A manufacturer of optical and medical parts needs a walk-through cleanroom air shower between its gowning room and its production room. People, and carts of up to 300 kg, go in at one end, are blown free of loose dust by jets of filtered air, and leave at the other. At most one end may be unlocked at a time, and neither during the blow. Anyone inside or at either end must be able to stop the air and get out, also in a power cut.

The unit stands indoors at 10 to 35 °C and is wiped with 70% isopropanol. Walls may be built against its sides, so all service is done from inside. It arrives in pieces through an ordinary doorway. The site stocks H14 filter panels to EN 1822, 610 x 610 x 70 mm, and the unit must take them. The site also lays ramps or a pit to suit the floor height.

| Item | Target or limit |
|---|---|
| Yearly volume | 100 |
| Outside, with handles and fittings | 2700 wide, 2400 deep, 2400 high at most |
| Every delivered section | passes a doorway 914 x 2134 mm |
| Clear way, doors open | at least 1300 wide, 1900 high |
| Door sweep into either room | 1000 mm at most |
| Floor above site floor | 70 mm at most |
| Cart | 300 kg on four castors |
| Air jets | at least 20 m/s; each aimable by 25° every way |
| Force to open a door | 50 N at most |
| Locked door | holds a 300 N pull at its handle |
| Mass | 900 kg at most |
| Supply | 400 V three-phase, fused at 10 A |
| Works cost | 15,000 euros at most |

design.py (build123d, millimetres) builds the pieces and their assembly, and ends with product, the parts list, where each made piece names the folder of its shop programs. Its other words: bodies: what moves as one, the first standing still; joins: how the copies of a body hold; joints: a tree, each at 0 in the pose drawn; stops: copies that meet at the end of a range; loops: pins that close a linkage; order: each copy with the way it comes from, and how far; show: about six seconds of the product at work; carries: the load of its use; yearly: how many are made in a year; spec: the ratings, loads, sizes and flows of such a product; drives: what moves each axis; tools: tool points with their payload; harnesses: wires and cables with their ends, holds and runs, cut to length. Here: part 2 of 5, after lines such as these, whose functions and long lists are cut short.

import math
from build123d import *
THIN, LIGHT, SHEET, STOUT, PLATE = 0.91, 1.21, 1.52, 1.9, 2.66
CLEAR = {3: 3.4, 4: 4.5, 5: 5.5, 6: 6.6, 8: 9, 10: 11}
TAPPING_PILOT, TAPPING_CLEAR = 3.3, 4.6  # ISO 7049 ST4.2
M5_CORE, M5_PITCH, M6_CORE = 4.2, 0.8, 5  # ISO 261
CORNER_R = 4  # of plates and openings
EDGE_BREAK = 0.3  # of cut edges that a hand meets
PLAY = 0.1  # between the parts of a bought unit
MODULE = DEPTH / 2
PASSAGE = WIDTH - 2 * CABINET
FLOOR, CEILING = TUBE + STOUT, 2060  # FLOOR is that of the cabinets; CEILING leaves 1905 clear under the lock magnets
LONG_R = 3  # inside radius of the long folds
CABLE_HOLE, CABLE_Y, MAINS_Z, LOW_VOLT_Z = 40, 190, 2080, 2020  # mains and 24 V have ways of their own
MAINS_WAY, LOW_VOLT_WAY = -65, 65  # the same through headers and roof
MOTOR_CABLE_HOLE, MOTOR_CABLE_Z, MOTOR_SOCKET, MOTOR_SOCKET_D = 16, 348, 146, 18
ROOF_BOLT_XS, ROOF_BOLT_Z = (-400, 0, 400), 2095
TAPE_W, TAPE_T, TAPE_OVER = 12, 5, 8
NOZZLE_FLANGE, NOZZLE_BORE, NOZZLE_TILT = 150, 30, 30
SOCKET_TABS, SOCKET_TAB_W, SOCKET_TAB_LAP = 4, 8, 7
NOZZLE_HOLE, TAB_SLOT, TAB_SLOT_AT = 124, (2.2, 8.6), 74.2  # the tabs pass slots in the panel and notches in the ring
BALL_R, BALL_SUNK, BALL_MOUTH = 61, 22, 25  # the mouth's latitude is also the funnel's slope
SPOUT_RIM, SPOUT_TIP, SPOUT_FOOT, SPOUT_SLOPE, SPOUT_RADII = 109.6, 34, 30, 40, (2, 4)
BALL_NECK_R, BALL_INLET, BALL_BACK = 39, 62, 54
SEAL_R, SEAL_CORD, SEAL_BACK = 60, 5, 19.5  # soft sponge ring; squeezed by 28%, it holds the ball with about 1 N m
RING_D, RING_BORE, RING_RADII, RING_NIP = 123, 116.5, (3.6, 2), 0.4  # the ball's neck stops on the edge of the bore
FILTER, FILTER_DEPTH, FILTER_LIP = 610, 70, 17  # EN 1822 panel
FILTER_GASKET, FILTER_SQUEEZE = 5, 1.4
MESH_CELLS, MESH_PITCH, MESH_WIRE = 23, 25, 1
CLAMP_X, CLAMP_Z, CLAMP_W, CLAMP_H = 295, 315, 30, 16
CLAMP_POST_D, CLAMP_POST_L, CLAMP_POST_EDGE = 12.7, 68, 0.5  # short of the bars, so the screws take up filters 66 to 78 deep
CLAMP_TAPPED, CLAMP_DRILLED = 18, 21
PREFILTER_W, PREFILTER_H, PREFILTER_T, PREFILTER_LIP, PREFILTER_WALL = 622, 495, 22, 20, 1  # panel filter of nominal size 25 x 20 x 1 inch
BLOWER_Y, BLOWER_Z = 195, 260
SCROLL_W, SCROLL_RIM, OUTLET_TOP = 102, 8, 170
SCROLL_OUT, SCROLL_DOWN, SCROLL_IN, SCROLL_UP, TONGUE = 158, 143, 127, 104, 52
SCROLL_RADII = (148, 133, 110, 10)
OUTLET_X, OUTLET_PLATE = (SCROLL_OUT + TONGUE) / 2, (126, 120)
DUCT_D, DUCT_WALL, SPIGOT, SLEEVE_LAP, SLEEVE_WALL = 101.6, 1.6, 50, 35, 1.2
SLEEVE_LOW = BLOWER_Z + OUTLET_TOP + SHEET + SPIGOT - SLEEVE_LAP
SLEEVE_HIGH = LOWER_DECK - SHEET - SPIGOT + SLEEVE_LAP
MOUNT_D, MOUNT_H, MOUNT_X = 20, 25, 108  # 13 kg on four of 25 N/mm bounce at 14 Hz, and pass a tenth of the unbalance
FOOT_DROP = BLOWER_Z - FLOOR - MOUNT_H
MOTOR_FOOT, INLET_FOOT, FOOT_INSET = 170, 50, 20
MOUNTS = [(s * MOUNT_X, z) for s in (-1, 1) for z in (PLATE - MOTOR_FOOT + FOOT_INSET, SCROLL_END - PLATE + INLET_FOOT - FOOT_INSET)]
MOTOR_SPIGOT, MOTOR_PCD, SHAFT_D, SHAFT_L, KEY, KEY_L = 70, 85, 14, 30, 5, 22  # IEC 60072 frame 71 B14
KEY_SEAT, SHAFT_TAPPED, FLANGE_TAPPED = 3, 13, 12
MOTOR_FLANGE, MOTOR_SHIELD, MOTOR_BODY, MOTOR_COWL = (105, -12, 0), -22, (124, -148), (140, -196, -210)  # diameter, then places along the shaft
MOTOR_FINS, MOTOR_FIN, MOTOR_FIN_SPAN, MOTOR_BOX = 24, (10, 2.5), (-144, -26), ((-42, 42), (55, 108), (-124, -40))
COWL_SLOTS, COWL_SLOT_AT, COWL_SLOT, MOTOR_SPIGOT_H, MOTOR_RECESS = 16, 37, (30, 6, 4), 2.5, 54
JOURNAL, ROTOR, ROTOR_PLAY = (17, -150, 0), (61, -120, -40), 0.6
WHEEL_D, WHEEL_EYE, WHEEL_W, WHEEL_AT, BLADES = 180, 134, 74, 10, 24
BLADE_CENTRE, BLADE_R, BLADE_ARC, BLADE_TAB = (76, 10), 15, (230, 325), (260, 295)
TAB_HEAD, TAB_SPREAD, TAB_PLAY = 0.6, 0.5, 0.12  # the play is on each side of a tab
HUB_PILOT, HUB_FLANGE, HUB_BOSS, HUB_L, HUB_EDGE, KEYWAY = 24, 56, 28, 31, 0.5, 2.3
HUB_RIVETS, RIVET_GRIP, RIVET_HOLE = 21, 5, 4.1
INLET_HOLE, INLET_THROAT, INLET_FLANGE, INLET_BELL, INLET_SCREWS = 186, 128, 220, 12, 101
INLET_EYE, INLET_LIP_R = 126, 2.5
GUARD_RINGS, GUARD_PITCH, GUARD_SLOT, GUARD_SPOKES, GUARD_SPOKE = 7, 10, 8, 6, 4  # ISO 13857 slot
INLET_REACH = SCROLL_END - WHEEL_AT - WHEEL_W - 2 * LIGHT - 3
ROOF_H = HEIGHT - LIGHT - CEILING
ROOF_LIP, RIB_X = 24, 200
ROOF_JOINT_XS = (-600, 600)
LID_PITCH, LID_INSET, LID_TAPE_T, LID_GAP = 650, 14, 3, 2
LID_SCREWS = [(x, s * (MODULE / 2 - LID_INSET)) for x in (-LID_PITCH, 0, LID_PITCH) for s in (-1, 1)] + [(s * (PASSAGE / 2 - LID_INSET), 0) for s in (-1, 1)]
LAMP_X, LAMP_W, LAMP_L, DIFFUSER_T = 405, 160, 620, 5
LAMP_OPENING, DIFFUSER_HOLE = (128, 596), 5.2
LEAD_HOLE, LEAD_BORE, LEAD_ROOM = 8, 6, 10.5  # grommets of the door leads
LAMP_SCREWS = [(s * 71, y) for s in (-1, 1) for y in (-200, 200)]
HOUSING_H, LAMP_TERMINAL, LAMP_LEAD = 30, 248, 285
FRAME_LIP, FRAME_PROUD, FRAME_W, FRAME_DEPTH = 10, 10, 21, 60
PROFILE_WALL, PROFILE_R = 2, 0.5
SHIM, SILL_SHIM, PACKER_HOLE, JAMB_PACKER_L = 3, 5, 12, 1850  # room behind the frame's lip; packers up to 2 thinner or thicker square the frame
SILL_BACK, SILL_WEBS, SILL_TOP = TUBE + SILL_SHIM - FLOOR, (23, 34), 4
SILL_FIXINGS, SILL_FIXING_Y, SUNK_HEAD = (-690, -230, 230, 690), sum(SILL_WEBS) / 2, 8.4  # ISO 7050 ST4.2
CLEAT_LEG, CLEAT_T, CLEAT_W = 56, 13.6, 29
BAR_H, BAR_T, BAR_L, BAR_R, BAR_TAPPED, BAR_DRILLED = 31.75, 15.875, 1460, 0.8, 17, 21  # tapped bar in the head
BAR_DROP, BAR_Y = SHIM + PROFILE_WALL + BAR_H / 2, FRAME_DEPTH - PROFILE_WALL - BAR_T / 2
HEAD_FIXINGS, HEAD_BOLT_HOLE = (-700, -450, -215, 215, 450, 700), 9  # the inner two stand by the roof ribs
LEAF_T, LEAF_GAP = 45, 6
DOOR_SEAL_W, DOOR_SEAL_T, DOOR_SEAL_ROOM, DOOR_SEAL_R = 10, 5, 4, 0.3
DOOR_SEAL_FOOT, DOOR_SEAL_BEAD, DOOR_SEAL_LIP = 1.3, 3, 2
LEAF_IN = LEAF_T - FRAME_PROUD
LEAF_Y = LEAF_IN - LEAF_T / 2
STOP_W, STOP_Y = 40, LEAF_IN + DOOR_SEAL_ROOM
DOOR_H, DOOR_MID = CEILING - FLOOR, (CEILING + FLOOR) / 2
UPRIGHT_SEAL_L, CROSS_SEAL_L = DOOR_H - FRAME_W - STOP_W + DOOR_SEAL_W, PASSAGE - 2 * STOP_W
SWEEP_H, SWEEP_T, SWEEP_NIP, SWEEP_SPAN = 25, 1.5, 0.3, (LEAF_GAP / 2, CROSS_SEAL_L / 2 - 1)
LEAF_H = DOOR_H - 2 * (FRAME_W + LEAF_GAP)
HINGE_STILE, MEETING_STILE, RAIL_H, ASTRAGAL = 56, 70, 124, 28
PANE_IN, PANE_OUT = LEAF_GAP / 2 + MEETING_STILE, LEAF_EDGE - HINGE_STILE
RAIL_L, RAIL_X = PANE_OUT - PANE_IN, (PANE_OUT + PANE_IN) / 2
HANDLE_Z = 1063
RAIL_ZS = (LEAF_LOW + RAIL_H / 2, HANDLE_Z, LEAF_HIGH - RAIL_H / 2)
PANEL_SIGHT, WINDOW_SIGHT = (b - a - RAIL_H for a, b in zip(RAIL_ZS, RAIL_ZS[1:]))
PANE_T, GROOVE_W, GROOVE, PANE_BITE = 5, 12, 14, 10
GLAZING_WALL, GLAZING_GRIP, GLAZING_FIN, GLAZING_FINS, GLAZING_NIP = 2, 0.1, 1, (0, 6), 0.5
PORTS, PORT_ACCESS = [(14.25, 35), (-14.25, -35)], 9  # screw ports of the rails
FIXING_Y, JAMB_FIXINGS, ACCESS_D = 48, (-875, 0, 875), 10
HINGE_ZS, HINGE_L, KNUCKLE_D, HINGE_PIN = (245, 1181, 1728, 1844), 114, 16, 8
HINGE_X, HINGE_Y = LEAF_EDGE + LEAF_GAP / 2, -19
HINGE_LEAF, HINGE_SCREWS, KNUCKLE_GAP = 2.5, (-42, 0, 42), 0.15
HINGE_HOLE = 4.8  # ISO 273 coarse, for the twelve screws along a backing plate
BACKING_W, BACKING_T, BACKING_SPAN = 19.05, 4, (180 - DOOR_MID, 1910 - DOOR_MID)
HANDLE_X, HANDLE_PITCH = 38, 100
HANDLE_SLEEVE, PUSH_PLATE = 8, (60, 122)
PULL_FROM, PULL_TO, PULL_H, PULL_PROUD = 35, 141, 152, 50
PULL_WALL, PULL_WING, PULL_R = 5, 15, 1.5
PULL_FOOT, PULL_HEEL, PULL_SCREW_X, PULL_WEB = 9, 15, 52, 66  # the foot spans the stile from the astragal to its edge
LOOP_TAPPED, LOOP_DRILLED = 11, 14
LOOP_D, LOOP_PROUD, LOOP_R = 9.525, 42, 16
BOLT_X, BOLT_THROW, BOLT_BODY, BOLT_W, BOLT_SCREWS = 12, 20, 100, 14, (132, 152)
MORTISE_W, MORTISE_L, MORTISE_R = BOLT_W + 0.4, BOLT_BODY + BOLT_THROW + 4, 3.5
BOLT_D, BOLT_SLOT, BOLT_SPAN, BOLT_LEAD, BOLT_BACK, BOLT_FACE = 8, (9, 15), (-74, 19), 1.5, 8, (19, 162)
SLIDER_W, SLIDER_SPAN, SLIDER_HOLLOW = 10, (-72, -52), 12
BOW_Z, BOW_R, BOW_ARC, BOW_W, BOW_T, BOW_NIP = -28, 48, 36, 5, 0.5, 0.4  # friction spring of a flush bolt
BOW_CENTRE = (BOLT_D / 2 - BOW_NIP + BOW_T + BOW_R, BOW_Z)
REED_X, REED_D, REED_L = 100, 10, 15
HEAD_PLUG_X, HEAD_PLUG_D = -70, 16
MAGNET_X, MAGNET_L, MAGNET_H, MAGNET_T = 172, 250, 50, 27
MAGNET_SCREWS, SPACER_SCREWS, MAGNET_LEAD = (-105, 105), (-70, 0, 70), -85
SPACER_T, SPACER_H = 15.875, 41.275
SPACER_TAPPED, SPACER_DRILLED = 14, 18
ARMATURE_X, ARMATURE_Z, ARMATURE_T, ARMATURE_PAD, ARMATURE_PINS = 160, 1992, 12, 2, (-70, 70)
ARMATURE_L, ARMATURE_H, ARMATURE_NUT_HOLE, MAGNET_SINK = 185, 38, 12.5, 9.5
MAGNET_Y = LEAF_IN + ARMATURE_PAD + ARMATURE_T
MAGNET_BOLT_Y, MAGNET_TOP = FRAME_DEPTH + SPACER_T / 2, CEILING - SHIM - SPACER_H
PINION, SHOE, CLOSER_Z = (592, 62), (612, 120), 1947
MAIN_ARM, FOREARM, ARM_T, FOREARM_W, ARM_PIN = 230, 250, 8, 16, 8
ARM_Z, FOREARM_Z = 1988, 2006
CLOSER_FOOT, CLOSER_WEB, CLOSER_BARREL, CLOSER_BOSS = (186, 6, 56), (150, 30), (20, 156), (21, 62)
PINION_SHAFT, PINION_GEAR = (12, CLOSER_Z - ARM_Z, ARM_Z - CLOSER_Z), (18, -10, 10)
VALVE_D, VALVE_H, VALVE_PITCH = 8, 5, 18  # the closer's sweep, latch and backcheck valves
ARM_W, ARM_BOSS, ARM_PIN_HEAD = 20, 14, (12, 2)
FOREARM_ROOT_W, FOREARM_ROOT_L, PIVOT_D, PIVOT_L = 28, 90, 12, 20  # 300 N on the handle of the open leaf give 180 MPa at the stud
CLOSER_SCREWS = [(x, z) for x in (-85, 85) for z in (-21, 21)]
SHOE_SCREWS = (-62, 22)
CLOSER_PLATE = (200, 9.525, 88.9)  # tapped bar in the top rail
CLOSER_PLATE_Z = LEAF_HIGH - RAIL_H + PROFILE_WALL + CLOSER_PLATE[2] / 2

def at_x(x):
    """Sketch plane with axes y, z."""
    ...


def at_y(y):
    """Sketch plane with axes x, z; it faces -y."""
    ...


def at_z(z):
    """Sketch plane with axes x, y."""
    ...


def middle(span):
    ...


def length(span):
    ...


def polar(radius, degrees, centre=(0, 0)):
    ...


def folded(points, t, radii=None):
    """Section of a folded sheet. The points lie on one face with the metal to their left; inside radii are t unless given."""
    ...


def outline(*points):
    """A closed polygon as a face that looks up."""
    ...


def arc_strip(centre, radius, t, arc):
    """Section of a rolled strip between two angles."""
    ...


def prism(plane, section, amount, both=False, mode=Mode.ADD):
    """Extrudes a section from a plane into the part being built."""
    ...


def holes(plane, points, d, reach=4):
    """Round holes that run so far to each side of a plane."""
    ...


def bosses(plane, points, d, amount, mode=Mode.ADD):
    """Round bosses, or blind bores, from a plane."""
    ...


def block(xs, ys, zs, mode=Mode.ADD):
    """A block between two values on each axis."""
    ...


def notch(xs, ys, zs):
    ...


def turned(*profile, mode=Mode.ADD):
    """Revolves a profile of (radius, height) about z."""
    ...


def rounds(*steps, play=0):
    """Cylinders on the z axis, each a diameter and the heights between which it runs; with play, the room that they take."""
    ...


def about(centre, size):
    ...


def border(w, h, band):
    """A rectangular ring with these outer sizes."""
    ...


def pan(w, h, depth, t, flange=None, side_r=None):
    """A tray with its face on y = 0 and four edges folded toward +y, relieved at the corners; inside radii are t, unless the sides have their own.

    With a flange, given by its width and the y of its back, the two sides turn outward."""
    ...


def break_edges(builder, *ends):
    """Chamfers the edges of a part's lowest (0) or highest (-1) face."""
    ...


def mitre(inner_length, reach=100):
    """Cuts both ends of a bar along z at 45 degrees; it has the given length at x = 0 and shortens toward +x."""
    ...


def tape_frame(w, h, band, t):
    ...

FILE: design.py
def ball_skin(inset):
    """One face of the ball's shell, from the inlet's edge round the neck to the mouth."""
    r, neck, back, corner, cove = BALL_R - inset, BALL_NECK_R - inset, inset - BALL_BACK, 3 - inset, 2 + inset
    latitude = -math.degrees(math.acos((neck + cove) / (r + cove)))
    waist = (neck, polar(r + cove, latitude)[1])
    with BuildLine(mode=Mode.PRIVATE) as line:
        FilletPolyline((BALL_INLET / 2, back), (neck, back), waist, radius=corner)
        RadiusArc(waist, polar(r, latitude), cove)
        CenterArc((0, 0), r, latitude, BALL_MOUTH - latitude)
    return line.edges()


def make_nozzle_ball():
    with BuildPart() as ball:
        with BuildSketch(Plane.XZ):
            with BuildLine():
                add([*ball_skin(0), *ball_skin(THIN)])
                Line((BALL_INLET / 2, -BALL_BACK), (BALL_INLET / 2, THIN - BALL_BACK))
                Line(polar(BALL_R, BALL_MOUTH), polar(BALL_R - THIN, BALL_MOUTH))
            make_face()
        revolve(axis=Axis.Z)
    return ball.part


def spout_line():
    """The back of the spout as it is drawn: tip, cone, valley, and the funnel that runs on past the ball's mouth."""
    valley = polar(SPOUT_FOOT, BALL_MOUTH)
    tip = valley[1] + (valley[0] - SPOUT_TIP / 2) * math.tan(math.radians(SPOUT_SLOPE))
    return [(0, tip), (SPOUT_TIP / 2, tip), valley, polar(NOZZLE_FLANGE / 2, BALL_MOUTH)]


def make_nozzle_spout():
    with BuildPart() as spout:
        revolve(Plane.XZ * folded(spout_line(), THIN, SPOUT_RADII), Axis.Z)
        Cylinder(SPOUT_RIM / 2, 2 * BALL_R, mode=Mode.INTERSECT)
        holes(Plane.XY, [(0, 0)], NOZZLE_BORE, BALL_R)
    return spout.part


def ring_section(bore, flange):
    floor, top = RING_NIP - SEAL_BACK - SEAL_CORD / 2, BALL_SUNK - LIGHT
    return folded([(flange / 2, top), (RING_D / 2, top), (RING_D / 2, floor), (bore / 2, floor)], THIN, RING_RADII)


def make_nozzle_ring():
    """A drawn cup behind the panel: its wall guides the ball, and its floor presses the sponge ring against it."""
    with BuildPart() as ring:
        revolve(Plane.XZ * ring_section(RING_BORE, NOZZLE_FLANGE), Axis.Z)
        with BuildSketch():
            with PolarLocations(TAB_SLOT_AT, SOCKET_TABS):
                Rectangle(*TAB_SLOT)
        extrude(amount=BALL_SUNK, mode=Mode.SUBTRACT)
    return ring.part


def make_nozzle_seal():
    with BuildPart() as seal:
        Torus(SEAL_R, SEAL_CORD / 2)
    return seal.part


# Filters


def make_filter_frame():
    """The cartridge's frame with its potting and its face mesh."""
    with BuildPart() as frame:
        with BuildSketch(at_y(-FILTER_DEPTH / 2 + 2 * MESH_WIRE)):
            Rectangle(FILTER, FILTER)
            with GridLocations(MESH_PITCH, MESH_PITCH, MESH_CELLS, MESH_CELLS):
                Rectangle(MESH_PITCH - MESH_WIRE, MESH_PITCH - MESH_WIRE, mode=Mode.SUBTRACT)
        extrude(amount=MESH_WIRE)
        prism(Plane.XZ, border(FILTER, FILTER, FILTER_LIP), FILTER_DEPTH / 2, both=True)
    return frame.part


def make_filter_pack():
    side, pleats, depth, paper = FILTER - 2 * FILTER_LIP, 40, 50, 6
    crests = [(side * (k / (2 * pleats) - 0.5), depth * (k % 2 - 0.5)) for k in range(2 * pleats + 1)]
    with BuildPart() as pack:
        prism(Plane.XY, outline(*[(x, y - paper / 2) for x, y in crests], *[(x, y + paper / 2) for x, y in reversed(crests)]), side / 2, both=True)
    return pack.part


def make_filter_gasket():
    return tape_frame(FILTER - 4, FILTER - 4, FILTER_LIP - 2, FILTER_GASKET)


def make_clamp_post():
    """z = 0 is the tapped end."""
    with BuildPart() as post:
        bosses(Plane.XY, [(0, 0)], CLAMP_POST_D, -CLAMP_POST_L)
        chamfer(post.edges().sort_by(Axis.Z)[-1], CLAMP_POST_EDGE)
        holes(Plane.XY, [(0, 0)], M5_CORE, CLAMP_DRILLED)
        holes(Plane.XY, [(0, 0)], 5, CLAMP_TAPPED)
    return post.part


def make_clamp_bar():
    half = CLAMP_W / 2
    with BuildPart() as bar:
        prism(Plane.XY, folded([(half, -CLAMP_H), (half, 0), (-half, 0), (-half, -CLAMP_H)], STOUT), CLAMP_Z + half, both=True)
        holes(at_y(0), [(0, -CLAMP_Z), (0, CLAMP_Z)], CLEAR[5])
    return bar.part


def make_prefilter():
    """A throw-away panel. It stands on the grille's two standoffs, 18 below the hangers, and the suction lays it on its flanges."""
    with BuildPart() as panel:
        prism(Plane.XZ, border(PREFILTER_W, PREFILTER_H, PREFILTER_LIP), PREFILTER_T / 2, both=True)
        Box(PREFILTER_W, PREFILTER_T - 2 * PREFILTER_WALL, PREFILTER_H)
    return panel.part


# Blower


def scroll_plate(foot):
    """A side of the scroll on z = 0, running down into a foot; foot is the section of that fold in y and z."""
    left, right = -SCROLL_IN - SCROLL_RIM, SCROLL_OUT + SCROLL_RIM
    prism(at_x(left), folded(foot, PLATE), right - left)
    with BuildSketch() as keep:
        Polygon((left, -FOOT_DROP), (right, -FOOT_DROP), (right, OUTLET_TOP), (TONGUE - SCROLL_RIM, OUTLET_TOP),
                (TONGUE - SCROLL_RIM, SCROLL_UP + SCROLL_RIM), (left, SCROLL_UP + SCROLL_RIM), align=None)
        fillet(keep.vertices().group_by(Axis.X)[0].sort_by(Axis.Y)[-1], SCROLL_RADII[2])
    extrude(keep.sketch, amount=MOTOR_FOOT, both=True, mode=Mode.INTERSECT)


def motor_screws():
    return [polar(MOTOR_PCD / 2, a) for a in range(45, 360, 90)]


def make_scroll_back_plate():
    with BuildPart() as plate:
        scroll_plate([(OUTLET_TOP, PLATE), (-FOOT_DROP, PLATE), (-FOOT_DROP, PLATE - MOTOR_FOOT)])
        holes(Plane.XY, [(0, 0)], MOTOR_SPIGOT + 0.3)
        holes(Plane.XY, motor_screws(), CLEAR[6])
        holes(at_y(-FOOT_DROP), MOUNTS[::2], CLEAR[6])
    return plate.part


def inlet_screws():
    return [polar(INLET_SCREWS, a) for a in range(0, 360, 120)]


def make_scroll_inlet_plate():
    with BuildPart() as plate:
        scroll_plate([(-FOOT_DROP, INLET_FOOT), (-FOOT_DROP, 0), (OUTLET_TOP, 0)])
        holes(Plane.XY, [(0, 0)], INLET_HOLE)
        holes(Plane.XY, inlet_screws(), 4)
        holes(at_y(-FOOT_DROP), [(s * MOUNT_X, INLET_FOOT - FOOT_INSET) for s in (-1, 1)], CLEAR[6])
    return plate.part


def make_scroll_wrap():
    line = [(SCROLL_OUT, OUTLET_TOP), (SCROLL_OUT, -SCROLL_DOWN), (-SCROLL_IN, -SCROLL_DOWN), (-SCROLL_IN, SCROLL_UP), (TONGUE, SCROLL_UP), (TONGUE, OUTLET_TOP)]
    with BuildPart() as wrap:
        prism(Plane.XY, folded(line, LIGHT, SCROLL_RADII), SCROLL_W)
    return wrap.part


def make_outlet_plate():
    with BuildPart() as plate:
        with BuildSketch():
            RectangleRounded(*OUTLET_PLATE, CORNER_R)
            Circle(DUCT_D / 2 - DUCT_WALL, mode=Mode.SUBTRACT)
        extrude(amount=SHEET)
    return plate.part


def make_inlet_ring():
    throat = INLET_THROAT / 2 + LIGHT
    with BuildPart() as ring:
        revolve(Plane.XZ * folded([(0, -INLET_REACH), (throat, -INLET_REACH), (throat, 0), (INLET_FLANGE / 2, 0)], LIGHT, [INLET_LIP_R, INLET_BELL]), Axis.Z)
        holes(at_z(-INLET_REACH), [(0, 0)], INLET_EYE)
        holes(Plane.XY, inlet_screws(), CLEAR[4])
    return ring.part


def make_inlet_guard():
    """It keeps fingers from the wheel while the prefilter is out."""
    with BuildPart() as guard:
        with BuildSketch():
            Circle(INLET_FLANGE / 2)
            for k in range(GUARD_RINGS, 0, -1):
                Circle(k * GUARD_PITCH + GUARD_SLOT, mode=Mode.SUBTRACT)
                Circle(k * GUARD_PITCH)
            with PolarLocations(0, GUARD_SPOKES):
                Rectangle(INLET_SCREWS, GUARD_SPOKE, align=(Align.MIN, Align.CENTER))
        extrude(amount=SHEET)
        holes(Plane.XY, inlet_screws(), CLEAR[4])
    return guard.part


def blade_disc(bore):
    """A disc with a slot for each blade's tab."""
    arc = about(middle(BLADE_TAB), length(BLADE_TAB) + 2 * math.degrees(TAB_PLAY / BLADE_R))
    with BuildSketch() as disc:
        Circle(WHEEL_D / 2)
        Circle(bore / 2, mode=Mode.SUBTRACT)
        with PolarLocations(0, BLADES):
            add(arc_strip(BLADE_CENTRE, BLADE_R - TAB_PLAY, LIGHT + 2 * TAB_PLAY, arc), mode=Mode.SUBTRACT)
    extrude(disc.sketch, amount=LIGHT)


def hub_rivets():
    return [polar(HUB_RIVETS, a) for a in range(60, 360, 120)]


def make_impeller_disc():
    with BuildPart() as disc:
        blade_disc(HUB_PILOT + 0.2)
        holes(Plane.XY, hub_rivets(), RIVET_HOLE)
    return disc.part


def make_impeller_ring():
    with BuildPart() as ring:
        blade_disc(WHEEL_EYE)
    return ring.part


def vane_blank(proud):
    """A vane whose two tabs stand so far out of disc and ring."""
    with BuildPart() as blade:
        prism(Plane.XY, arc_strip((0, 0), BLADE_R, LIGHT, BLADE_ARC), WHEEL_W)
        prism(at_z(WHEEL_W / 2), arc_strip((0, 0), BLADE_R, LIGHT, BLADE_TAB), WHEEL_W / 2 + LIGHT + proud, both=True)
    return blade.part


def make_impeller_vane():
    """The tabs are rolled down into heads."""
    head = arc_strip((0, 0), BLADE_R - TAB_SPREAD, LIGHT + 2 * TAB_SPREAD, BLADE_TAB)
    with BuildPart() as blade:
        add(vane_blank(0))
        prism(at_z(-LIGHT), head, -TAB_HEAD)
        prism(at_z(WHEEL_W + LIGHT), head, TAB_HEAD)
    return blade.part


def make_impeller_hub():
    seat, rim, edge = WHEEL_AT + LIGHT, WHEEL_AT + RIVET_GRIP, HUB_EDGE
    bore, pilot, flange, boss = SHAFT_D / 2, HUB_PILOT / 2, HUB_FLANGE / 2, HUB_BOSS / 2
    with BuildPart() as hub:
        turned((bore + edge, 0), (pilot - edge, 0), (pilot, edge), (pilot, seat), (flange, seat), (flange, rim), (boss, rim),
               (boss, HUB_L - edge), (boss - edge, HUB_L), (bore, HUB_L), (bore, edge))
        notch((0, bore + KEYWAY), about(0, KEY), (0, HUB_L))  # DIN 6885 keyway
        holes(at_z(rim), hub_rivets(), RIVET_HOLE)
    return hub.part


def make_motor_case():
    (flange_d, flange_back, _), (body_d, body_end), (cowl_d, cowl_edge, cowl_end) = MOTOR_FLANGE, MOTOR_BODY, MOTOR_COWL
    body, cowl = body_d / 2, cowl_d / 2
    with BuildPart() as case:
        rounds(MOTOR_FLANGE, (MOTOR_SPIGOT, 0, MOTOR_SPIGOT_H))
        turned((0, flange_back), (flange_d / 2, flange_back), (body, MOTOR_SHIELD), (body, body_end), (cowl, body_end), (cowl, cowl_end), (0, cowl_end))
        chamfer(case.edges().sort_by(Axis.Z)[0], cowl_edge - cowl_end)
        with BuildSketch(at_z(MOTOR_FIN_SPAN[0])):
            with PolarLocations(cowl, MOTOR_FINS):
                Rectangle(*MOTOR_FIN, align=(Align.MAX, Align.CENTER))
        extrude(amount=length(MOTOR_FIN_SPAN))
        with BuildSketch(at_z(cowl_end)):
            with PolarLocations(COWL_SLOT_AT, COWL_SLOTS):
                Rectangle(*COWL_SLOT[:2])
        extrude(amount=COWL_SLOT[2], mode=Mode.SUBTRACT)
        block(*MOTOR_BOX)
        bosses(at_z(-MOTOR_SOCKET), [(0, MOTOR_CABLE_Z - BLOWER_Z)], MOTOR_SOCKET_D, MOTOR_SOCKET + MOTOR_BOX[2][0])  # IEC 61076-2-111 M12 S-coded socket
        bosses(Plane.XY, motor_screws(), 6, -FLANGE_TAPPED, Mode.SUBTRACT)
        holes(Plane.XY, [(0, 0)], MOTOR_RECESS, MOTOR_SPIGOT_H)
        rounds(JOURNAL, play=PLAY)
        rounds((ROTOR[0] + ROTOR_PLAY, *ROTOR[1:]), play=PLAY)
    return case.part


def make_motor_shaft():
    with BuildPart() as shaft:
        rounds(JOURNAL, ROTOR, (SHAFT_D, 0, SHAFT_L))
        notch((SHAFT_D / 2 - KEY_SEAT, SHAFT_D), about(0, KEY), about(SHAFT_L / 2, KEY_L))
        holes(at_z(SHAFT_L), [(0, 0)], 5, SHAFT_TAPPED)
    return shaft.part


def make_shaft_key():
    with BuildPart() as key:
        Box(KEY, KEY, KEY_L)
    return key.part


def make_rubber_mount():
    with BuildPart() as mount:
        turned((3, 0), (MOUNT_D / 2, 0), (MOUNT_D / 2, MOUNT_H), (3, MOUNT_H), (3, MOUNT_H - 9), (0, MOUNT_H - 9), (0, 9), (3, 9))
    return mount.part


def make_sleeve():
    bore, skin, run = DUCT_D / 2, DUCT_D / 2 + SLEEVE_WALL, SLEEVE_HIGH - SLEEVE_LOW
    folds = [(3 * (k % 2), SLEEVE_LAP + (run - 2 * SLEEVE_LAP) * k / 20) for k in range(21)]
    with BuildPart() as sleeve:
        turned((bore, 0), (skin, 0), *[(skin + r, z) for r, z in folds], (skin, run), (bore, run), *[(bore + r, z) for r, z in reversed(folds)])
    return sleeve.part


def make_hose_clamp():
    bore = DUCT_D / 2 + SLEEVE_WALL - 0.2
    with BuildPart() as clamp:
        turned((bore, -6), (bore + 0.7, -6), (bore + 0.7, 6), (bore, 6))
        block((-11, 11), (-bore - 11, -bore - 0.3), (-7, 7))
        bosses(at_x(11), [(-bore - 6, 0)], 8, 8)
    return clamp.part


# Roof: z = 0 is the ceiling, and the door lies toward -y


def door_leads():
    """Where the leads of the two reed contacts and the magnet rise through the ceiling."""
    return [(-REED_X, LEAF_Y), (REED_X, LEAF_Y), (MAGNET_X + MAGNET_LEAD, MAGNET_BOLT_Y)]


def roof_blank():
    half = MODULE / 2
    with BuildPart() as roof:
        prism(Plane.YZ, folded([(ROOF_LIP - half, ROOF_H), (-half, ROOF_H), (-half, 0), (half, 0), (half, ROOF_H), (half - ROOF_LIP, ROOF_H)], SHEET, [LONG_R] * 4), PASSAGE / 2, both=True)
        with BuildSketch():
            with GridLocations(2 * LAMP_X, 0, 2, 1):
                RectangleRounded(*LAMP_OPENING, CORNER_R)
        extrude(amount=SHEET, mode=Mode.SUBTRACT)
        holes(Plane.XY, [(s * LAMP_X + x, y) for s in (-1, 1) for x, y in LAMP_SCREWS], TAPPING_PILOT)
        holes(Plane.XY, [(x, BAR_Y - half) for x in HEAD_FIXINGS], HEAD_BOLT_HOLE)
        holes(Plane.XY, [(x, y - half) for x, y in door_leads()], LEAD_HOLE)
        holes(at_z(ROOF_H), LID_SCREWS[:-2], TAPPING_PILOT)
        holes(at_y(half), [(x, ROOF_BOLT_Z - CEILING) for x in ROOF_JOINT_XS], CLEAR[6])
        holes(at_y(half), [(0, ROOF_BOLT_Z - CEILING)], CABLE_HOLE)
    return roof.part


def make_roof_pan():
    with BuildPart() as roof:
        add(roof_blank())
        chamfer(roof.faces().sort_by(Axis.Z)[0].outer_wire().edges().filter_by(Axis.Y), EDGE_BREAK)  # it runs on round the outside of both ends
    return roof.part


def make_roof_rib():
    half = MODULE / 2 - SHEET - LONG_R
    with BuildPart() as rib:
        prism(Plane.XZ, folded([(ROOF_LIP, ROOF_H), (0, ROOF_H), (0, SHEET), (ROOF_LIP, SHEET)], SHEET), half, both=True)
        for s in (-1, 1):
            notch((0, ROOF_LIP), (s * (MODULE / 2 - ROOF_LIP - 0.5), s * half), (ROOF_H - 3 * SHEET, ROOF_H))
        holes(at_x(0), [(y, ROOF_BOLT_Z - CEILING) for y in ROOF_BOLT_XS], CLEAR[6])
        holes(at_x(0), [(y, ROOF_BOLT_Z - CEILING) for y in (MAINS_WAY, LOW_VOLT_WAY)], CABLE_HOLE)
        holes(at_z(ROOF_H), [(LID_INSET, 0)], TAPPING_PILOT)
    return rib.part


def lid_blank():
    with BuildPart() as lid:
        with BuildSketch():
            RectangleRounded(PASSAGE - 1, MODULE - 4, 2)
            with Locations(*LID_SCREWS):
                Circle(TAPPING_CLEAR / 2, mode=Mode.SUBTRACT)
        extrude(amount=LIGHT)
    return lid.part


def make_roof_lid():
    with BuildPart() as lid:
        add(lid_blank())
        break_edges(lid, 0, -1)
    return lid.part


def make_lid_gasket():
    """It lies on the lips of the pan and on all four ribs."""
    across, along = (size - 2 * LID_INSET + TAPE_W for size in (PASSAGE, MODULE))
    with BuildPart() as tape:
        prism(Plane.XY, border(across, along, TAPE_W), LID_TAPE_T)
        for s in (-1, 1):
            block(about(s * (RIB_X - LID_INSET), TAPE_W), about(0, along), (0, LID_TAPE_T))
        holes(Plane.XY, LID_SCREWS, TAPPING_CLEAR)
    return tape.part


def make_lamp_housing():
    with BuildPart() as housing:
        pan(LAMP_W + 4, LAMP_L + 4, HOUSING_H, SHEET)
        holes(at_y(0), [(0, LAMP_LEAD)], MOTOR_CABLE_HOLE)
    return housing.part


def make_diffuser():
    with BuildPart() as diffuser:
        with BuildSketch():
            RectangleRounded(LAMP_W, LAMP_L, 2)
            with Locations(*LAMP_SCREWS):
                Circle(DIFFUSER_HOLE / 2, mode=Mode.SUBTRACT)
        extrude(amount=-DIFFUSER_T)
    return diffuser.part


def make_led_module():
    with BuildPart() as module:
        block(about(0, 40), about(0, 500), (-2, 0))
        with Locations((0, 0, -2.5)):
            with GridLocations(20, 48, 2, 10):
                Box(5, 5, 1)
        block(about(0, 10), (LAMP_TERMINAL - 12, LAMP_TERMINAL), (-7, -2))
    return module.part


# Door frame: each member runs along z, with x toward the opening and y inward


def frame_section():
    with BuildSketch() as section:
        Polygon((-FRAME_LIP, -FRAME_PROUD), (FRAME_W, -FRAME_PROUD), (FRAME_W, STOP_Y), (STOP_W, STOP_Y), (STOP_W, FRAME_DEPTH), (SHIM, FRAME_DEPTH), (SHIM, 0), (-FRAME_LIP, 0), align=None)
        offset(amount=-PROFILE_WALL, kind=Kind.INTERSECTION, mode=Mode.SUBTRACT)
        fillet(section.vertices(), PROFILE_R)
    return section.sketch


def threshold_section():
    """The frame's face with a flat top and no stop; two webs carry the wheels, and the screws pass between them."""
    with BuildSketch() as section:
        Polygon((-FRAME_LIP, -FRAME_PROUD), (FRAME_W, -FRAME_PROUD), (FRAME_W, FRAME_DEPTH), (SILL_BACK, FRAME_DEPTH), (SILL_BACK, 0), (-FRAME_LIP, 0), align=None)
        offset(amount=-PROFILE_WALL, kind=Kind.INTERSECTION, mode=Mode.SUBTRACT)
        with Locations(*[(FRAME_W, y) for y in SILL_WEBS]):
            Rectangle(FRAME_W - SILL_BACK, PROFILE_WALL, align=(Align.MAX, Align.CENTER))
        with Locations((FRAME_W, SILL_FIXING_Y)):
            Rectangle(SILL_TOP, length(SILL_WEBS), align=(Align.MAX, Align.CENTER))
        fillet(section.vertices(), PROFILE_R)
    return section.sketch


def cross_member(section, bolt_z):
    """Head or threshold, mitred, with the slot that a flush bolt shoots into."""
    extrude(section, amount=PASSAGE / 2 + FRAME_LIP, both=True)
    mitre(PASSAGE)
    with BuildSketch(at_x(FRAME_W)) as slot:
        with Locations((LEAF_Y, bolt_z)):
            RectangleRounded(*BOLT_SLOT, MORTISE_R)
    extrude(slot.sketch, amount=-PROFILE_WALL, mode=Mode.SUBTRACT)


def jamb_foot():
    """The lower end of a jamb in x and z: a mitre, then square where the stop stands on the threshold."""
    return [(x, min(x, FRAME_W) - DOOR_H / 2) for x in (-2 * FRAME_LIP, FRAME_W, STOP_W + FRAME_LIP)]


def hinge_screw_zs():
    return [z + dz - DOOR_MID for z in HINGE_ZS for dz in HINGE_SCREWS]


def make_left_jamb():
    foot = jamb_foot()
    with BuildPart() as jamb:
        extrude(frame_section(), amount=DOOR_H / 2 + FRAME_LIP, both=True)
        prism(Plane.XZ, outline(*foot, *[(x, DOOR_H / 2 - x) for x, _ in (foot[-1], foot[0])]), 2 * FRAME_DEPTH, both=True, mode=Mode.INTERSECT)
        holes(at_x(SHIM), [(FIXING_Y, z) for z in JAMB_FIXINGS], TAPPING_CLEAR)
        holes(at_x(STOP_W), [(FIXING_Y, z) for z in JAMB_FIXINGS], ACCESS_D)
        holes(at_x(FRAME_W), [(LEAF_Y, z) for z in hinge_screw_zs()], HINGE_HOLE)
    return jamb.part


def make_right_jamb():
    with BuildPart() as jamb:
        add(make_left_jamb())
        mirror(about=Plane.YZ, mode=Mode.REPLACE)
    return jamb.part


def head_screws():
    """Places of the screws in the inner face of the head, by thread: the magnet's spacer, and the two closer shoes."""
    return {6: [MAGNET_X + x for x in SPACER_SCREWS], 8: [s * (SHOE[0] + x) for s in (1, -1) for x in SHOE_SCREWS]}


def make_frame_head():
    with BuildPart() as head:
        cross_member(frame_section(), -BOLT_X)
        holes(at_x(SHIM), [(BAR_Y, x) for x in HEAD_FIXINGS], CLEAR[6])
        holes(at_x(FRAME_W), [(LEAF_Y, s * REED_X) for s in (-1, 1)], REED_D)
        holes(at_x(SHIM), [(LEAF_Y, s * REED_X) for s in (-1, 1)], LEAD_ROOM)
        for d, xs in head_screws().items():
            holes(at_y(FRAME_DEPTH), [(BAR_DROP, x) for x in xs], CLEAR[d])
        holes(at_y(FRAME_DEPTH), [(BAR_DROP, HEAD_PLUG_X)], HEAD_PLUG_D)
    return head.part

def make_head_bar():
    """It lies in the stop of the head, and takes the screws of lock and closer shoes and the bolts from the roof case."""
    with BuildPart() as bar:
        with BuildSketch():
            RectangleRounded(BAR_H, BAR_T, BAR_R)
        extrude(amount=BAR_L / 2, both=True)
        for d, depth in ((M6_CORE, BAR_DRILLED), (6, BAR_TAPPED)):
            holes(at_x(-BAR_H / 2), [(0, x) for x in HEAD_FIXINGS], d, depth)
        for d, xs in head_screws().items():
            holes(at_y(0), [(0, x) for x in xs], d, BAR_T)
        holes(at_y(0), [(0, HEAD_PLUG_X)], HEAD_PLUG_D + 2, BAR_T)
    return bar.part


def make_threshold():
    with BuildPart() as threshold:
        cross_member(threshold_section(), BOLT_X)
        with Locations(*[Plane((FRAME_W, SILL_FIXING_Y, z), z_dir=(1, 0, 0)) for z in SILL_FIXINGS]):
            CounterSinkHole(TAPPING_CLEAR / 2, SUNK_HEAD / 2, counter_sink_angle=90)
    return threshold.part


def cleat_section():
    with BuildSketch() as section:
        Rectangle(CLEAT_LEG, CLEAT_T, align=Align.MIN)
        Rectangle(CLEAT_T, CLEAT_LEG, align=Align.MIN)
        fillet(section.vertices(), PROFILE_R)
    return section.sketch


def make_corner_cleat():
    with BuildPart() as cleat:
        extrude(cleat_section(), amount=CLEAT_W / 2, both=True)
    return cleat.part


def packer(t, run, points):
    """A strip between a frame member and the opening, with holes at these y and z."""
    with BuildPart() as strip:
        block((0, t), (0, FRAME_DEPTH), about(0, run))
        holes(at_x(0), points, PACKER_HOLE, t)
    return strip.part


def make_jamb_packer():
    return packer(SHIM, JAMB_PACKER_L, [(FIXING_Y, z) for z in JAMB_FIXINGS])


def make_head_packer():
    return packer(SHIM, BAR_L, [(BAR_Y, x) for x in HEAD_FIXINGS] + [(LEAF_Y, s * REED_X) for s in (-1, 1)])


def make_sill_packer():
    return packer(SILL_SHIM, PASSAGE - 2 * SHIM, [(SILL_FIXING_Y, x) for x in SILL_FIXINGS])


def door_seal_section():
    """A foot, a bead that the leaf stops on, and a lip that is soft enough for the closer to lay down."""
    half, foot, bead, tip = DOOR_SEAL_W / 2, -DOOR_SEAL_FOOT, -DOOR_SEAL_ROOM, -DOOR_SEAL_T
    root = DOOR_SEAL_BEAD - half
    with BuildSketch() as section:
        add(outline((-half, 0), (half, 0), (half, foot), (root, foot), (root, bead + DOOR_SEAL_LIP), (half, tip + DOOR_SEAL_LIP), (half, tip), (root, bead), (-half, bead)))
        fillet(section.vertices().filter_by_position(Axis.Y, bead + DOOR_SEAL_LIP / 2, foot / 2), DOOR_SEAL_R)
    return section.sketch


def door_seal(seal_length):
    with BuildPart() as seal:
        extrude(door_seal_section(), amount=seal_length / 2, both=True)
    return seal.part


def make_upright_seal():
    return door_seal(UPRIGHT_SEAL_L)


def make_cross_seal():
    return door_seal(CROSS_SEAL_L)


def make_door_sweep():
    """It hangs from the inner face of a leaf, and wipes the threshold."""
    with BuildPart() as sweep_strip:
        Box(length(SWEEP_SPAN), SWEEP_T, SWEEP_H)
    return sweep_strip.part


# Leaves: stiles run along z with the glazing groove at x = 0; rails run along x


def stile_section(width, astragal=False):
    with BuildSketch() as section:
        Rectangle(width, LEAF_T, align=(Align.MIN, Align.CENTER))
        Rectangle(GROOVE, GROOVE_W, align=(Align.MIN, Align.CENTER), mode=Mode.SUBTRACT)
        offset(amount=-PROFILE_WALL, kind=Kind.INTERSECTION, mode=Mode.SUBTRACT)
        if astragal:
            with Locations((PANE_IN - ASTRAGAL / 2, LEAF_T / 2 + DOOR_SEAL_ROOM + PROFILE_WALL)):
                Rectangle(ASTRAGAL, PROFILE_WALL, align=(Align.MIN, Align.MAX))
                Rectangle(PROFILE_WALL, DOOR_SEAL_ROOM + PROFILE_WALL, align=(Align.MIN, Align.MAX))
        fillet(section.vertices(), PROFILE_R)
    return section.sketch


def rail_ports(inward):
    """The y and z of a leaf's screw ports. In the top rail the lower one lies on the outer face, clear of the closer's plate."""
    return [(side * y, height + z) for side, height in zip((1, 1, inward), RAIL_ZS) for y, z in PORTS]


def stile(width, hand, inward, astragal=False):
    with BuildPart() as bar:
        extrude(stile_section(width, astragal), amount=LEAF_H / 2, both=True)
        break_edges(bar, 0, -1)
    add(bar.part)
    ports = [(hand * y, z - DOOR_MID) for y, z in rail_ports(inward)]
    holes(at_x(0), ports, TAPPING_CLEAR)
    holes(at_x(width), ports, PORT_ACCESS)


def handle_holes(x, inward):
    points = [(PANE_IN - x, z - DOOR_MID) for z in about(HANDLE_Z, HANDLE_PITCH)]
    holes(at_y(-inward * LEAF_T / 2), points, CLEAR[5])
    holes(at_y(inward * LEAF_T / 2), points, HANDLE_SLEEVE + 0.2)


def hinge_stile(inward):
    with BuildPart() as hung:
        stile(HINGE_STILE, 1, inward)
        holes(at_x(HINGE_STILE), [(0, z) for z in hinge_screw_zs()], HINGE_HOLE)
    return hung.part


def make_hinge_stile():
    return hinge_stile(1)


def make_passive_hinge_stile():
    return hinge_stile(-1)


def make_active_stile():
    with BuildPart() as active:
        stile(MEETING_STILE, -1, 1, astragal=True)
        handle_holes(PULL_SCREW_X, -1)
    return active.part


def make_passive_stile():
    with BuildPart() as passive:
        stile(MEETING_STILE, -1, -1)
        handle_holes(HANDLE_X, 1)
        with BuildSketch(at_x(MEETING_STILE)):
            with GridLocations(0, LEAF_H, 1, 2):
                RectangleRounded(MORTISE_W, 2 * MORTISE_L, MORTISE_R)
        extrude(amount=-PROFILE_WALL, mode=Mode.SUBTRACT)
        holes(at_x(MEETING_STILE), [(0, s * (LEAF_H / 2 - z)) for s in (-1, 1) for z in BOLT_SCREWS], TAPPING_PILOT)
    return passive.part


def rail_section(grooves):
    """Section of a rail, with a glazing groove on each side named: -1 below, 1 above."""
    with BuildSketch() as section:
        Rectangle(LEAF_T, RAIL_H)
        with Locations(*[(0, s * (RAIL_H - GROOVE) / 2) for s in grooves]):
            Rectangle(GROOVE_W, GROOVE, mode=Mode.SUBTRACT)
        offset(amount=-PROFILE_WALL, kind=Kind.INTERSECTION, mode=Mode.SUBTRACT)
        fillet(section.vertices(), PROFILE_R)
        for y, z in PORTS:
            with Locations(Location((y, z), 0 if y > 0 else 180)):
                Circle(TAPPING_PILOT / 2 + PROFILE_WALL)
                Rectangle(7, 3, align=(Align.MIN, Align.CENTER))
                Circle(TAPPING_PILOT / 2, mode=Mode.SUBTRACT)
                Polygon((0, 0), polar(6, 150), polar(6, 210), align=None, mode=Mode.SUBTRACT)
    return section.sketch


def rail(*grooves):
    prism(Plane.YZ, rail_section(grooves), RAIL_L / 2, both=True)


def make_bottom_rail():
    with BuildPart() as bottom:
        rail(1)
    return bottom.part


def make_middle_rail():
    with BuildPart() as mid:
        rail(-1, 1)
    return mid.part


def top_rail():
    rail(-1)
    holes(at_y(LEAF_T / 2), [(PINION[0] + x - RAIL_X, CLOSER_Z + z - RAIL_ZS[2]) for x, z in CLOSER_SCREWS], CLEAR[5], PROFILE_WALL)
    holes(at_z(RAIL_H / 2), [(REED_X - RAIL_X, 0)], REED_D)


def make_active_top_rail():
    x, z = ARMATURE_X - RAIL_X, ARMATURE_Z - RAIL_ZS[2]
    with BuildPart() as top:
        top_rail()
        holes(at_y(-LEAF_T / 2), [(x, z)], ARMATURE_NUT_HOLE)
        holes(at_y(LEAF_T / 2), [(x, z)], CLEAR[8])
        holes(at_y(LEAF_T / 2), [(x + pin, z) for pin in ARMATURE_PINS], CLEAR[5])
    return top.part


def make_passive_top_rail():
    with BuildPart() as top:
        top_rail()
        mirror(about=Plane.XZ, mode=Mode.REPLACE)
    return top.part


def closer_threads():
    return [(x, CLOSER_Z + z - CLOSER_PLATE_Z) for x, z in CLOSER_SCREWS]


def make_closer_plate():
    """It stands in the top rail and takes the closer's four screws; adhesive keeps it in place while they are out."""
    run, t, h = CLOSER_PLATE
    with BuildPart() as plate:
        with BuildSketch(Plane.YZ):
            RectangleRounded(t, h, BAR_R)
        extrude(amount=run / 2, both=True)
        holes(at_y(0), closer_threads(), 5, t)
    return plate.part


def pane(sight):
    with BuildPart() as sheet:
        with BuildSketch():
            Rectangle(RAIL_L + 2 * PANE_BITE, sight + 2 * PANE_BITE)
        extrude(amount=PANE_T / 2, both=True)
    return sheet.part


def make_window():
    return pane(WINDOW_SIGHT)


def make_lower_panel():
    return pane(PANEL_SIGHT)


def glazing_channel(sight):
    """A channel wrapped round a pane. Only thin fins bear in the groove, and a soft rib on its back takes up the pane's tolerance."""

    def band(start, end, t):
        prism(Plane.XY, border(RAIL_L + 2 * end, sight + 2 * end, end - start), t / 2, both=True)

    with BuildPart() as channel:
        band(0, PANE_BITE + GLAZING_WALL, PANE_T + 2 * GLAZING_WALL)
        for start in GLAZING_FINS:
            band(start, start + GLAZING_FIN, GROOVE_W + 2 * GLAZING_NIP)
        band(PANE_BITE, GROOVE, GLAZING_FIN)
        Box(RAIL_L + 2 * PANE_BITE, sight + 2 * PANE_BITE, PANE_T - 2 * GLAZING_GRIP, mode=Mode.SUBTRACT)
    return channel.part


def make_window_gasket():
    return glazing_channel(WINDOW_SIGHT)


def make_lower_gasket():
    return glazing_channel(PANEL_SIGHT)


# Door furniture


def hinge_leaf(side, knuckles):
    """One half of a five-knuckle butt hinge about its pin."""
    step, outer = HINGE_L / 5, side * LEAF_GAP / 2
    inner = outer - side * HINGE_LEAF
    with BuildPart() as leaf:
        Cylinder(KNUCKLE_D / 2, HINGE_L)
        block((inner, outer), (0, LEAF_Y - HINGE_Y + 13), about(0, HINGE_L))
        for k in {-2, -1, 0, 1, 2} - set(knuckles):
            notch(about(0, KNUCKLE_D + 1), about(0, KNUCKLE_D + 1), about(k * step, step + KNUCKLE_GAP))
        Cylinder(HINGE_PIN / 2 + 0.04 * (side < 0), HINGE_L, mode=Mode.SUBTRACT)
        with Locations(*[Plane((inner, LEAF_Y - HINGE_Y, z), z_dir=(-side, 0, 0)) for z in HINGE_SCREWS]):
            CounterSinkHole(CLEAR[4] / 2, 4.5, counter_sink_angle=90)
    return leaf.part


def make_frame_hinge():
    return hinge_leaf(1, (-2, 0, 2))


def make_leaf_hinge():
    return hinge_leaf(-1, (-1, 1))


def make_hinge_pin():
    with BuildPart() as pin:
        Cylinder(HINGE_PIN / 2, HINGE_L)
        chamfer(pin.edges().filter_by(GeomType.CIRCLE), 0.5)
    return pin.part


def make_backing_plate():
    """One flat bar inside a jamb or stile takes the screws of all four hinges."""
    with BuildPart() as plate:
        block(about(0, BACKING_T), about(0, BACKING_W), BACKING_SPAN)
        holes(at_x(0), [(0, z) for z in hinge_screw_zs()], 4)
    return plate.part


def pull_section():
    """The pull plate seen from above: x from the middle of the doorway, y = 0 on the stile."""
    left, right, face, wall, wing = PULL_FROM, PULL_TO, -PULL_PROUD, PULL_WALL, PULL_WING
    with BuildSketch() as section:
        add(outline((PULL_HEEL, 0), (PULL_HEEL, -PULL_FOOT), (PULL_WEB, -PULL_FOOT), (PULL_WEB, face + wall),
                    (left + wing, face + wall), (left, face + 2 * wall), (left, face + wall), (left + wing, face),
                    (right - wing, face), (right, face + wall), (right, face + 2 * wall), (right - wing, face + wall), (PULL_WEB + wall, face + wall), (PULL_WEB + wall, 0)))
        fillet(section.vertices(), PULL_R)
    return section.sketch


def make_pull_plate():
    with BuildPart() as pull:
        extrude(pull_section(), amount=PULL_H / 2, both=True)
        holes(at_y(0), [(PULL_SCREW_X, z) for z in about(0, HANDLE_PITCH)], 5, PULL_FOOT)
    return pull.part


def make_loop_handle():
    half = HANDLE_PITCH / 2
    with BuildPart() as loop:
        with BuildLine(Plane.YZ) as path:
            FilletPolyline((0, -half), (-LOOP_PROUD, -half), (-LOOP_PROUD, half), (0, half), radius=LOOP_R)
        with BuildSketch(Plane.XZ):
            with Locations((0, -half)):
                Circle(LOOP_D / 2)
        sweep(path=path.line)
        holes(at_y(0), [(0, -half), (0, half)], M5_CORE, LOOP_DRILLED)
        holes(at_y(0), [(0, -half), (0, half)], 5, LOOP_TAPPED)
    return loop.part


def make_push_plate():
    with BuildPart() as plate:
        with BuildSketch():
            RectangleRounded(*PUSH_PLATE, CORNER_R)
            with GridLocations(0, HANDLE_PITCH, 1, 2):
                Circle(CLEAR[5] / 2, mode=Mode.SUBTRACT)
        extrude(amount=SHEET)
    return plate.part


def make_bolt_case():
    """z = 0 is the end of the stile, x = 0 the bolt's axis; the face plate lies toward -x."""
    edge = LEAF_GAP / 2 - BOLT_X
    face = edge - HINGE_LEAF
    seat, foot = polar(BOW_R, 180 - BOW_ARC / 2, BOW_CENTRE)
    with BuildPart() as case:
        block((edge, BOLT_BACK), about(0, BOLT_W), (-BOLT_BODY, 0))
        block((face, edge), about(0, BOLT_FACE[0]), (-BOLT_FACE[1], 0))
        rounds((BOLT_D, BOLT_SPAN[0] - BOLT_THROW - 1, 0), play=PLAY)
        notch((face, 0), about(0, SLIDER_W + 2 * PLAY), (SLIDER_SPAN[0] - BOLT_THROW, SLIDER_SPAN[1]))
        notch((0, seat), about(0, BOW_W + PLAY), about(BOW_Z, 2 * (foot - BOW_Z) + BOW_T))
        with Locations(*[Plane((face, 0, -z), z_dir=(-1, 0, 0)) for z in BOLT_SCREWS]):
            CounterSinkHole(TAPPING_CLEAR / 2, SUNK_HEAD / 2, counter_sink_angle=90)
    return case.part


def make_flush_bolt():
    face = LEAF_GAP / 2 - BOLT_X - HINGE_LEAF
    with BuildPart() as bolt:
        rounds((BOLT_D, *BOLT_SPAN))
        chamfer(bolt.edges().sort_by(Axis.Z)[-1], BOLT_LEAD)
        block((face, -PLAY), about(0, SLIDER_W), SLIDER_SPAN)
        holes(Plane.XZ, [(face, middle(SLIDER_SPAN))], SLIDER_HOLLOW, SLIDER_W)  # for a fingertip
    return bolt.part


def make_bolt_spring():
    """A bow that stands in a pocket of the case and bears on the bolt with 6 N, so that it stays shot or drawn."""
    with BuildPart() as spring:
        prism(Plane.XZ, arc_strip(BOW_CENTRE, BOW_R, BOW_T, about(180, BOW_ARC)), BOW_W / 2, both=True)
    return spring.part


def make_reed_contact():
    with BuildPart() as reed:
        turned((0, 1), (6, 1), (6, 0), (REED_D / 2, 0), (REED_D / 2, -PROFILE_WALL), (REED_D / 2 + 0.4, -PROFILE_WALL), (REED_D / 2 - 0.2, -6), (REED_D / 2 - 0.2, -REED_L), (0, -REED_L))
    return reed.part


def make_lock_spacer():
    with BuildPart() as spacer:
        Box(MAGNET_L, SPACER_T, SPACER_H, align=(Align.CENTER, Align.CENTER, Align.MIN))
        holes(at_y(0), [(x, CEILING - BAR_DROP - MAGNET_TOP) for x in SPACER_SCREWS], CLEAR[6], SPACER_T)
        holes(Plane.XY, [(x, 0) for x in MAGNET_SCREWS], M5_CORE, SPACER_DRILLED)
        holes(Plane.XY, [(x, 0) for x in MAGNET_SCREWS], 5, SPACER_TAPPED)
        holes(Plane.XY, [(MAGNET_LEAD, 0)], LEAD_ROOM, SPACER_H)
    return spacer.part


def make_lock_magnet():
    screws = [(x, MAGNET_BOLT_Y - MAGNET_Y) for x in MAGNET_SCREWS]
    with BuildPart() as magnet:
        block(about(0, MAGNET_L), (0, MAGNET_T), (-MAGNET_H, 0))
        fillet(magnet.edges().filter_by(Axis.X).group_by(Axis.Y)[-1], 1)
        holes(Plane.XY, screws, CLEAR[5], MAGNET_H)
        holes(at_z(-MAGNET_H), screws, MAGNET_SINK, MAGNET_SINK)
        notch((-115, -65), (MAGNET_T - 1, MAGNET_T), (-44, -30))  # status window
    return magnet.part


def make_armature():
    with BuildPart() as armature:
        block(about(0, ARMATURE_L), (-ARMATURE_T, 0), about(0, ARMATURE_H))
        bosses(at_y(-ARMATURE_T), [(x, 0) for x in ARMATURE_PINS], 5, 8)
        with Locations(Plane((0, 0, 0), z_dir=(0, 1, 0))):
            CounterSinkHole(CLEAR[8] / 2, 9, counter_sink_angle=90)
    return armature.part


def make_armature_nut():
    with BuildPart() as sleeve_nut:
        turned((0, 5), (6, 4.5), (10, 2), (10, 0), (6, 0), (6, PROFILE_WALL - LEAF_T), (4, PROFILE_WALL - LEAF_T), (4, -15), (0, -15))
    return sleeve_nut.part


def make_closer_body():
    """About the pinion; the back lies on the rail toward -y."""
    back, (foot_l, foot_t, foot_h) = LEAF_IN - PINION[1], CLOSER_FOOT
    with BuildPart() as body:
        block(about(0, foot_l), (back, back + foot_t), about(0, foot_h))
        block(about(0, CLOSER_WEB[0]), (back, 0), about(0, CLOSER_WEB[1]))
        Cylinder(*CLOSER_BARREL, rotation=(0, 90, 0))
        Cylinder(*CLOSER_BOSS)
        bosses(at_x(-CLOSER_BARREL[1] / 2), [(0, z) for z in about(0, VALVE_PITCH)], VALVE_D, -VALVE_H)
        bosses(at_x(CLOSER_BARREL[1] / 2), [(0, 0)], VALVE_D, VALVE_H)
        holes(at_y(back), CLOSER_SCREWS, CLEAR[5], foot_t)
        rounds(PINION_SHAFT, PINION_GEAR, play=PLAY)
    return body.part


def make_closer_arm():
    low, high, knee = ARM_Z - CLOSER_Z, FOREARM_Z - CLOSER_Z, [(MAIN_ARM, 0)]
    with BuildPart() as arm:
        rounds(PINION_SHAFT, PINION_GEAR)
        with BuildSketch(at_z(low)):
            SlotCenterPoint((MAIN_ARM / 2, 0), (0, 0), ARM_W)
        extrude(amount=ARM_T)
        bosses(at_z(low), knee, ARM_BOSS, high - low - PLAY)
        bosses(at_z(low), knee, ARM_PIN, high - low + ARM_T + PLAY)
        bosses(at_z(high + ARM_T + PLAY), knee, *ARM_PIN_HEAD)
    return arm.part


def make_closer_forearm():
    """Forged, and widest where it meets the stud of the shoe."""
    side = [(0, FOREARM_ROOT_W / 2), (FOREARM_ROOT_L, FOREARM_ROOT_W / 2), (FOREARM, FOREARM_W / 2)]
    with BuildPart() as forearm:
        prism(Plane.XY, outline(*side, *[(x, -y) for x, y in reversed(side)]), ARM_T)
        for x, w, pin in ((0, FOREARM_ROOT_W, PIVOT_D), (FOREARM, FOREARM_W, ARM_PIN)):
            bosses(Plane.XY, [(x, 0)], w, ARM_T)
            holes(Plane.XY, [(x, 0)], pin + PLAY, ARM_T)
    return forearm.part
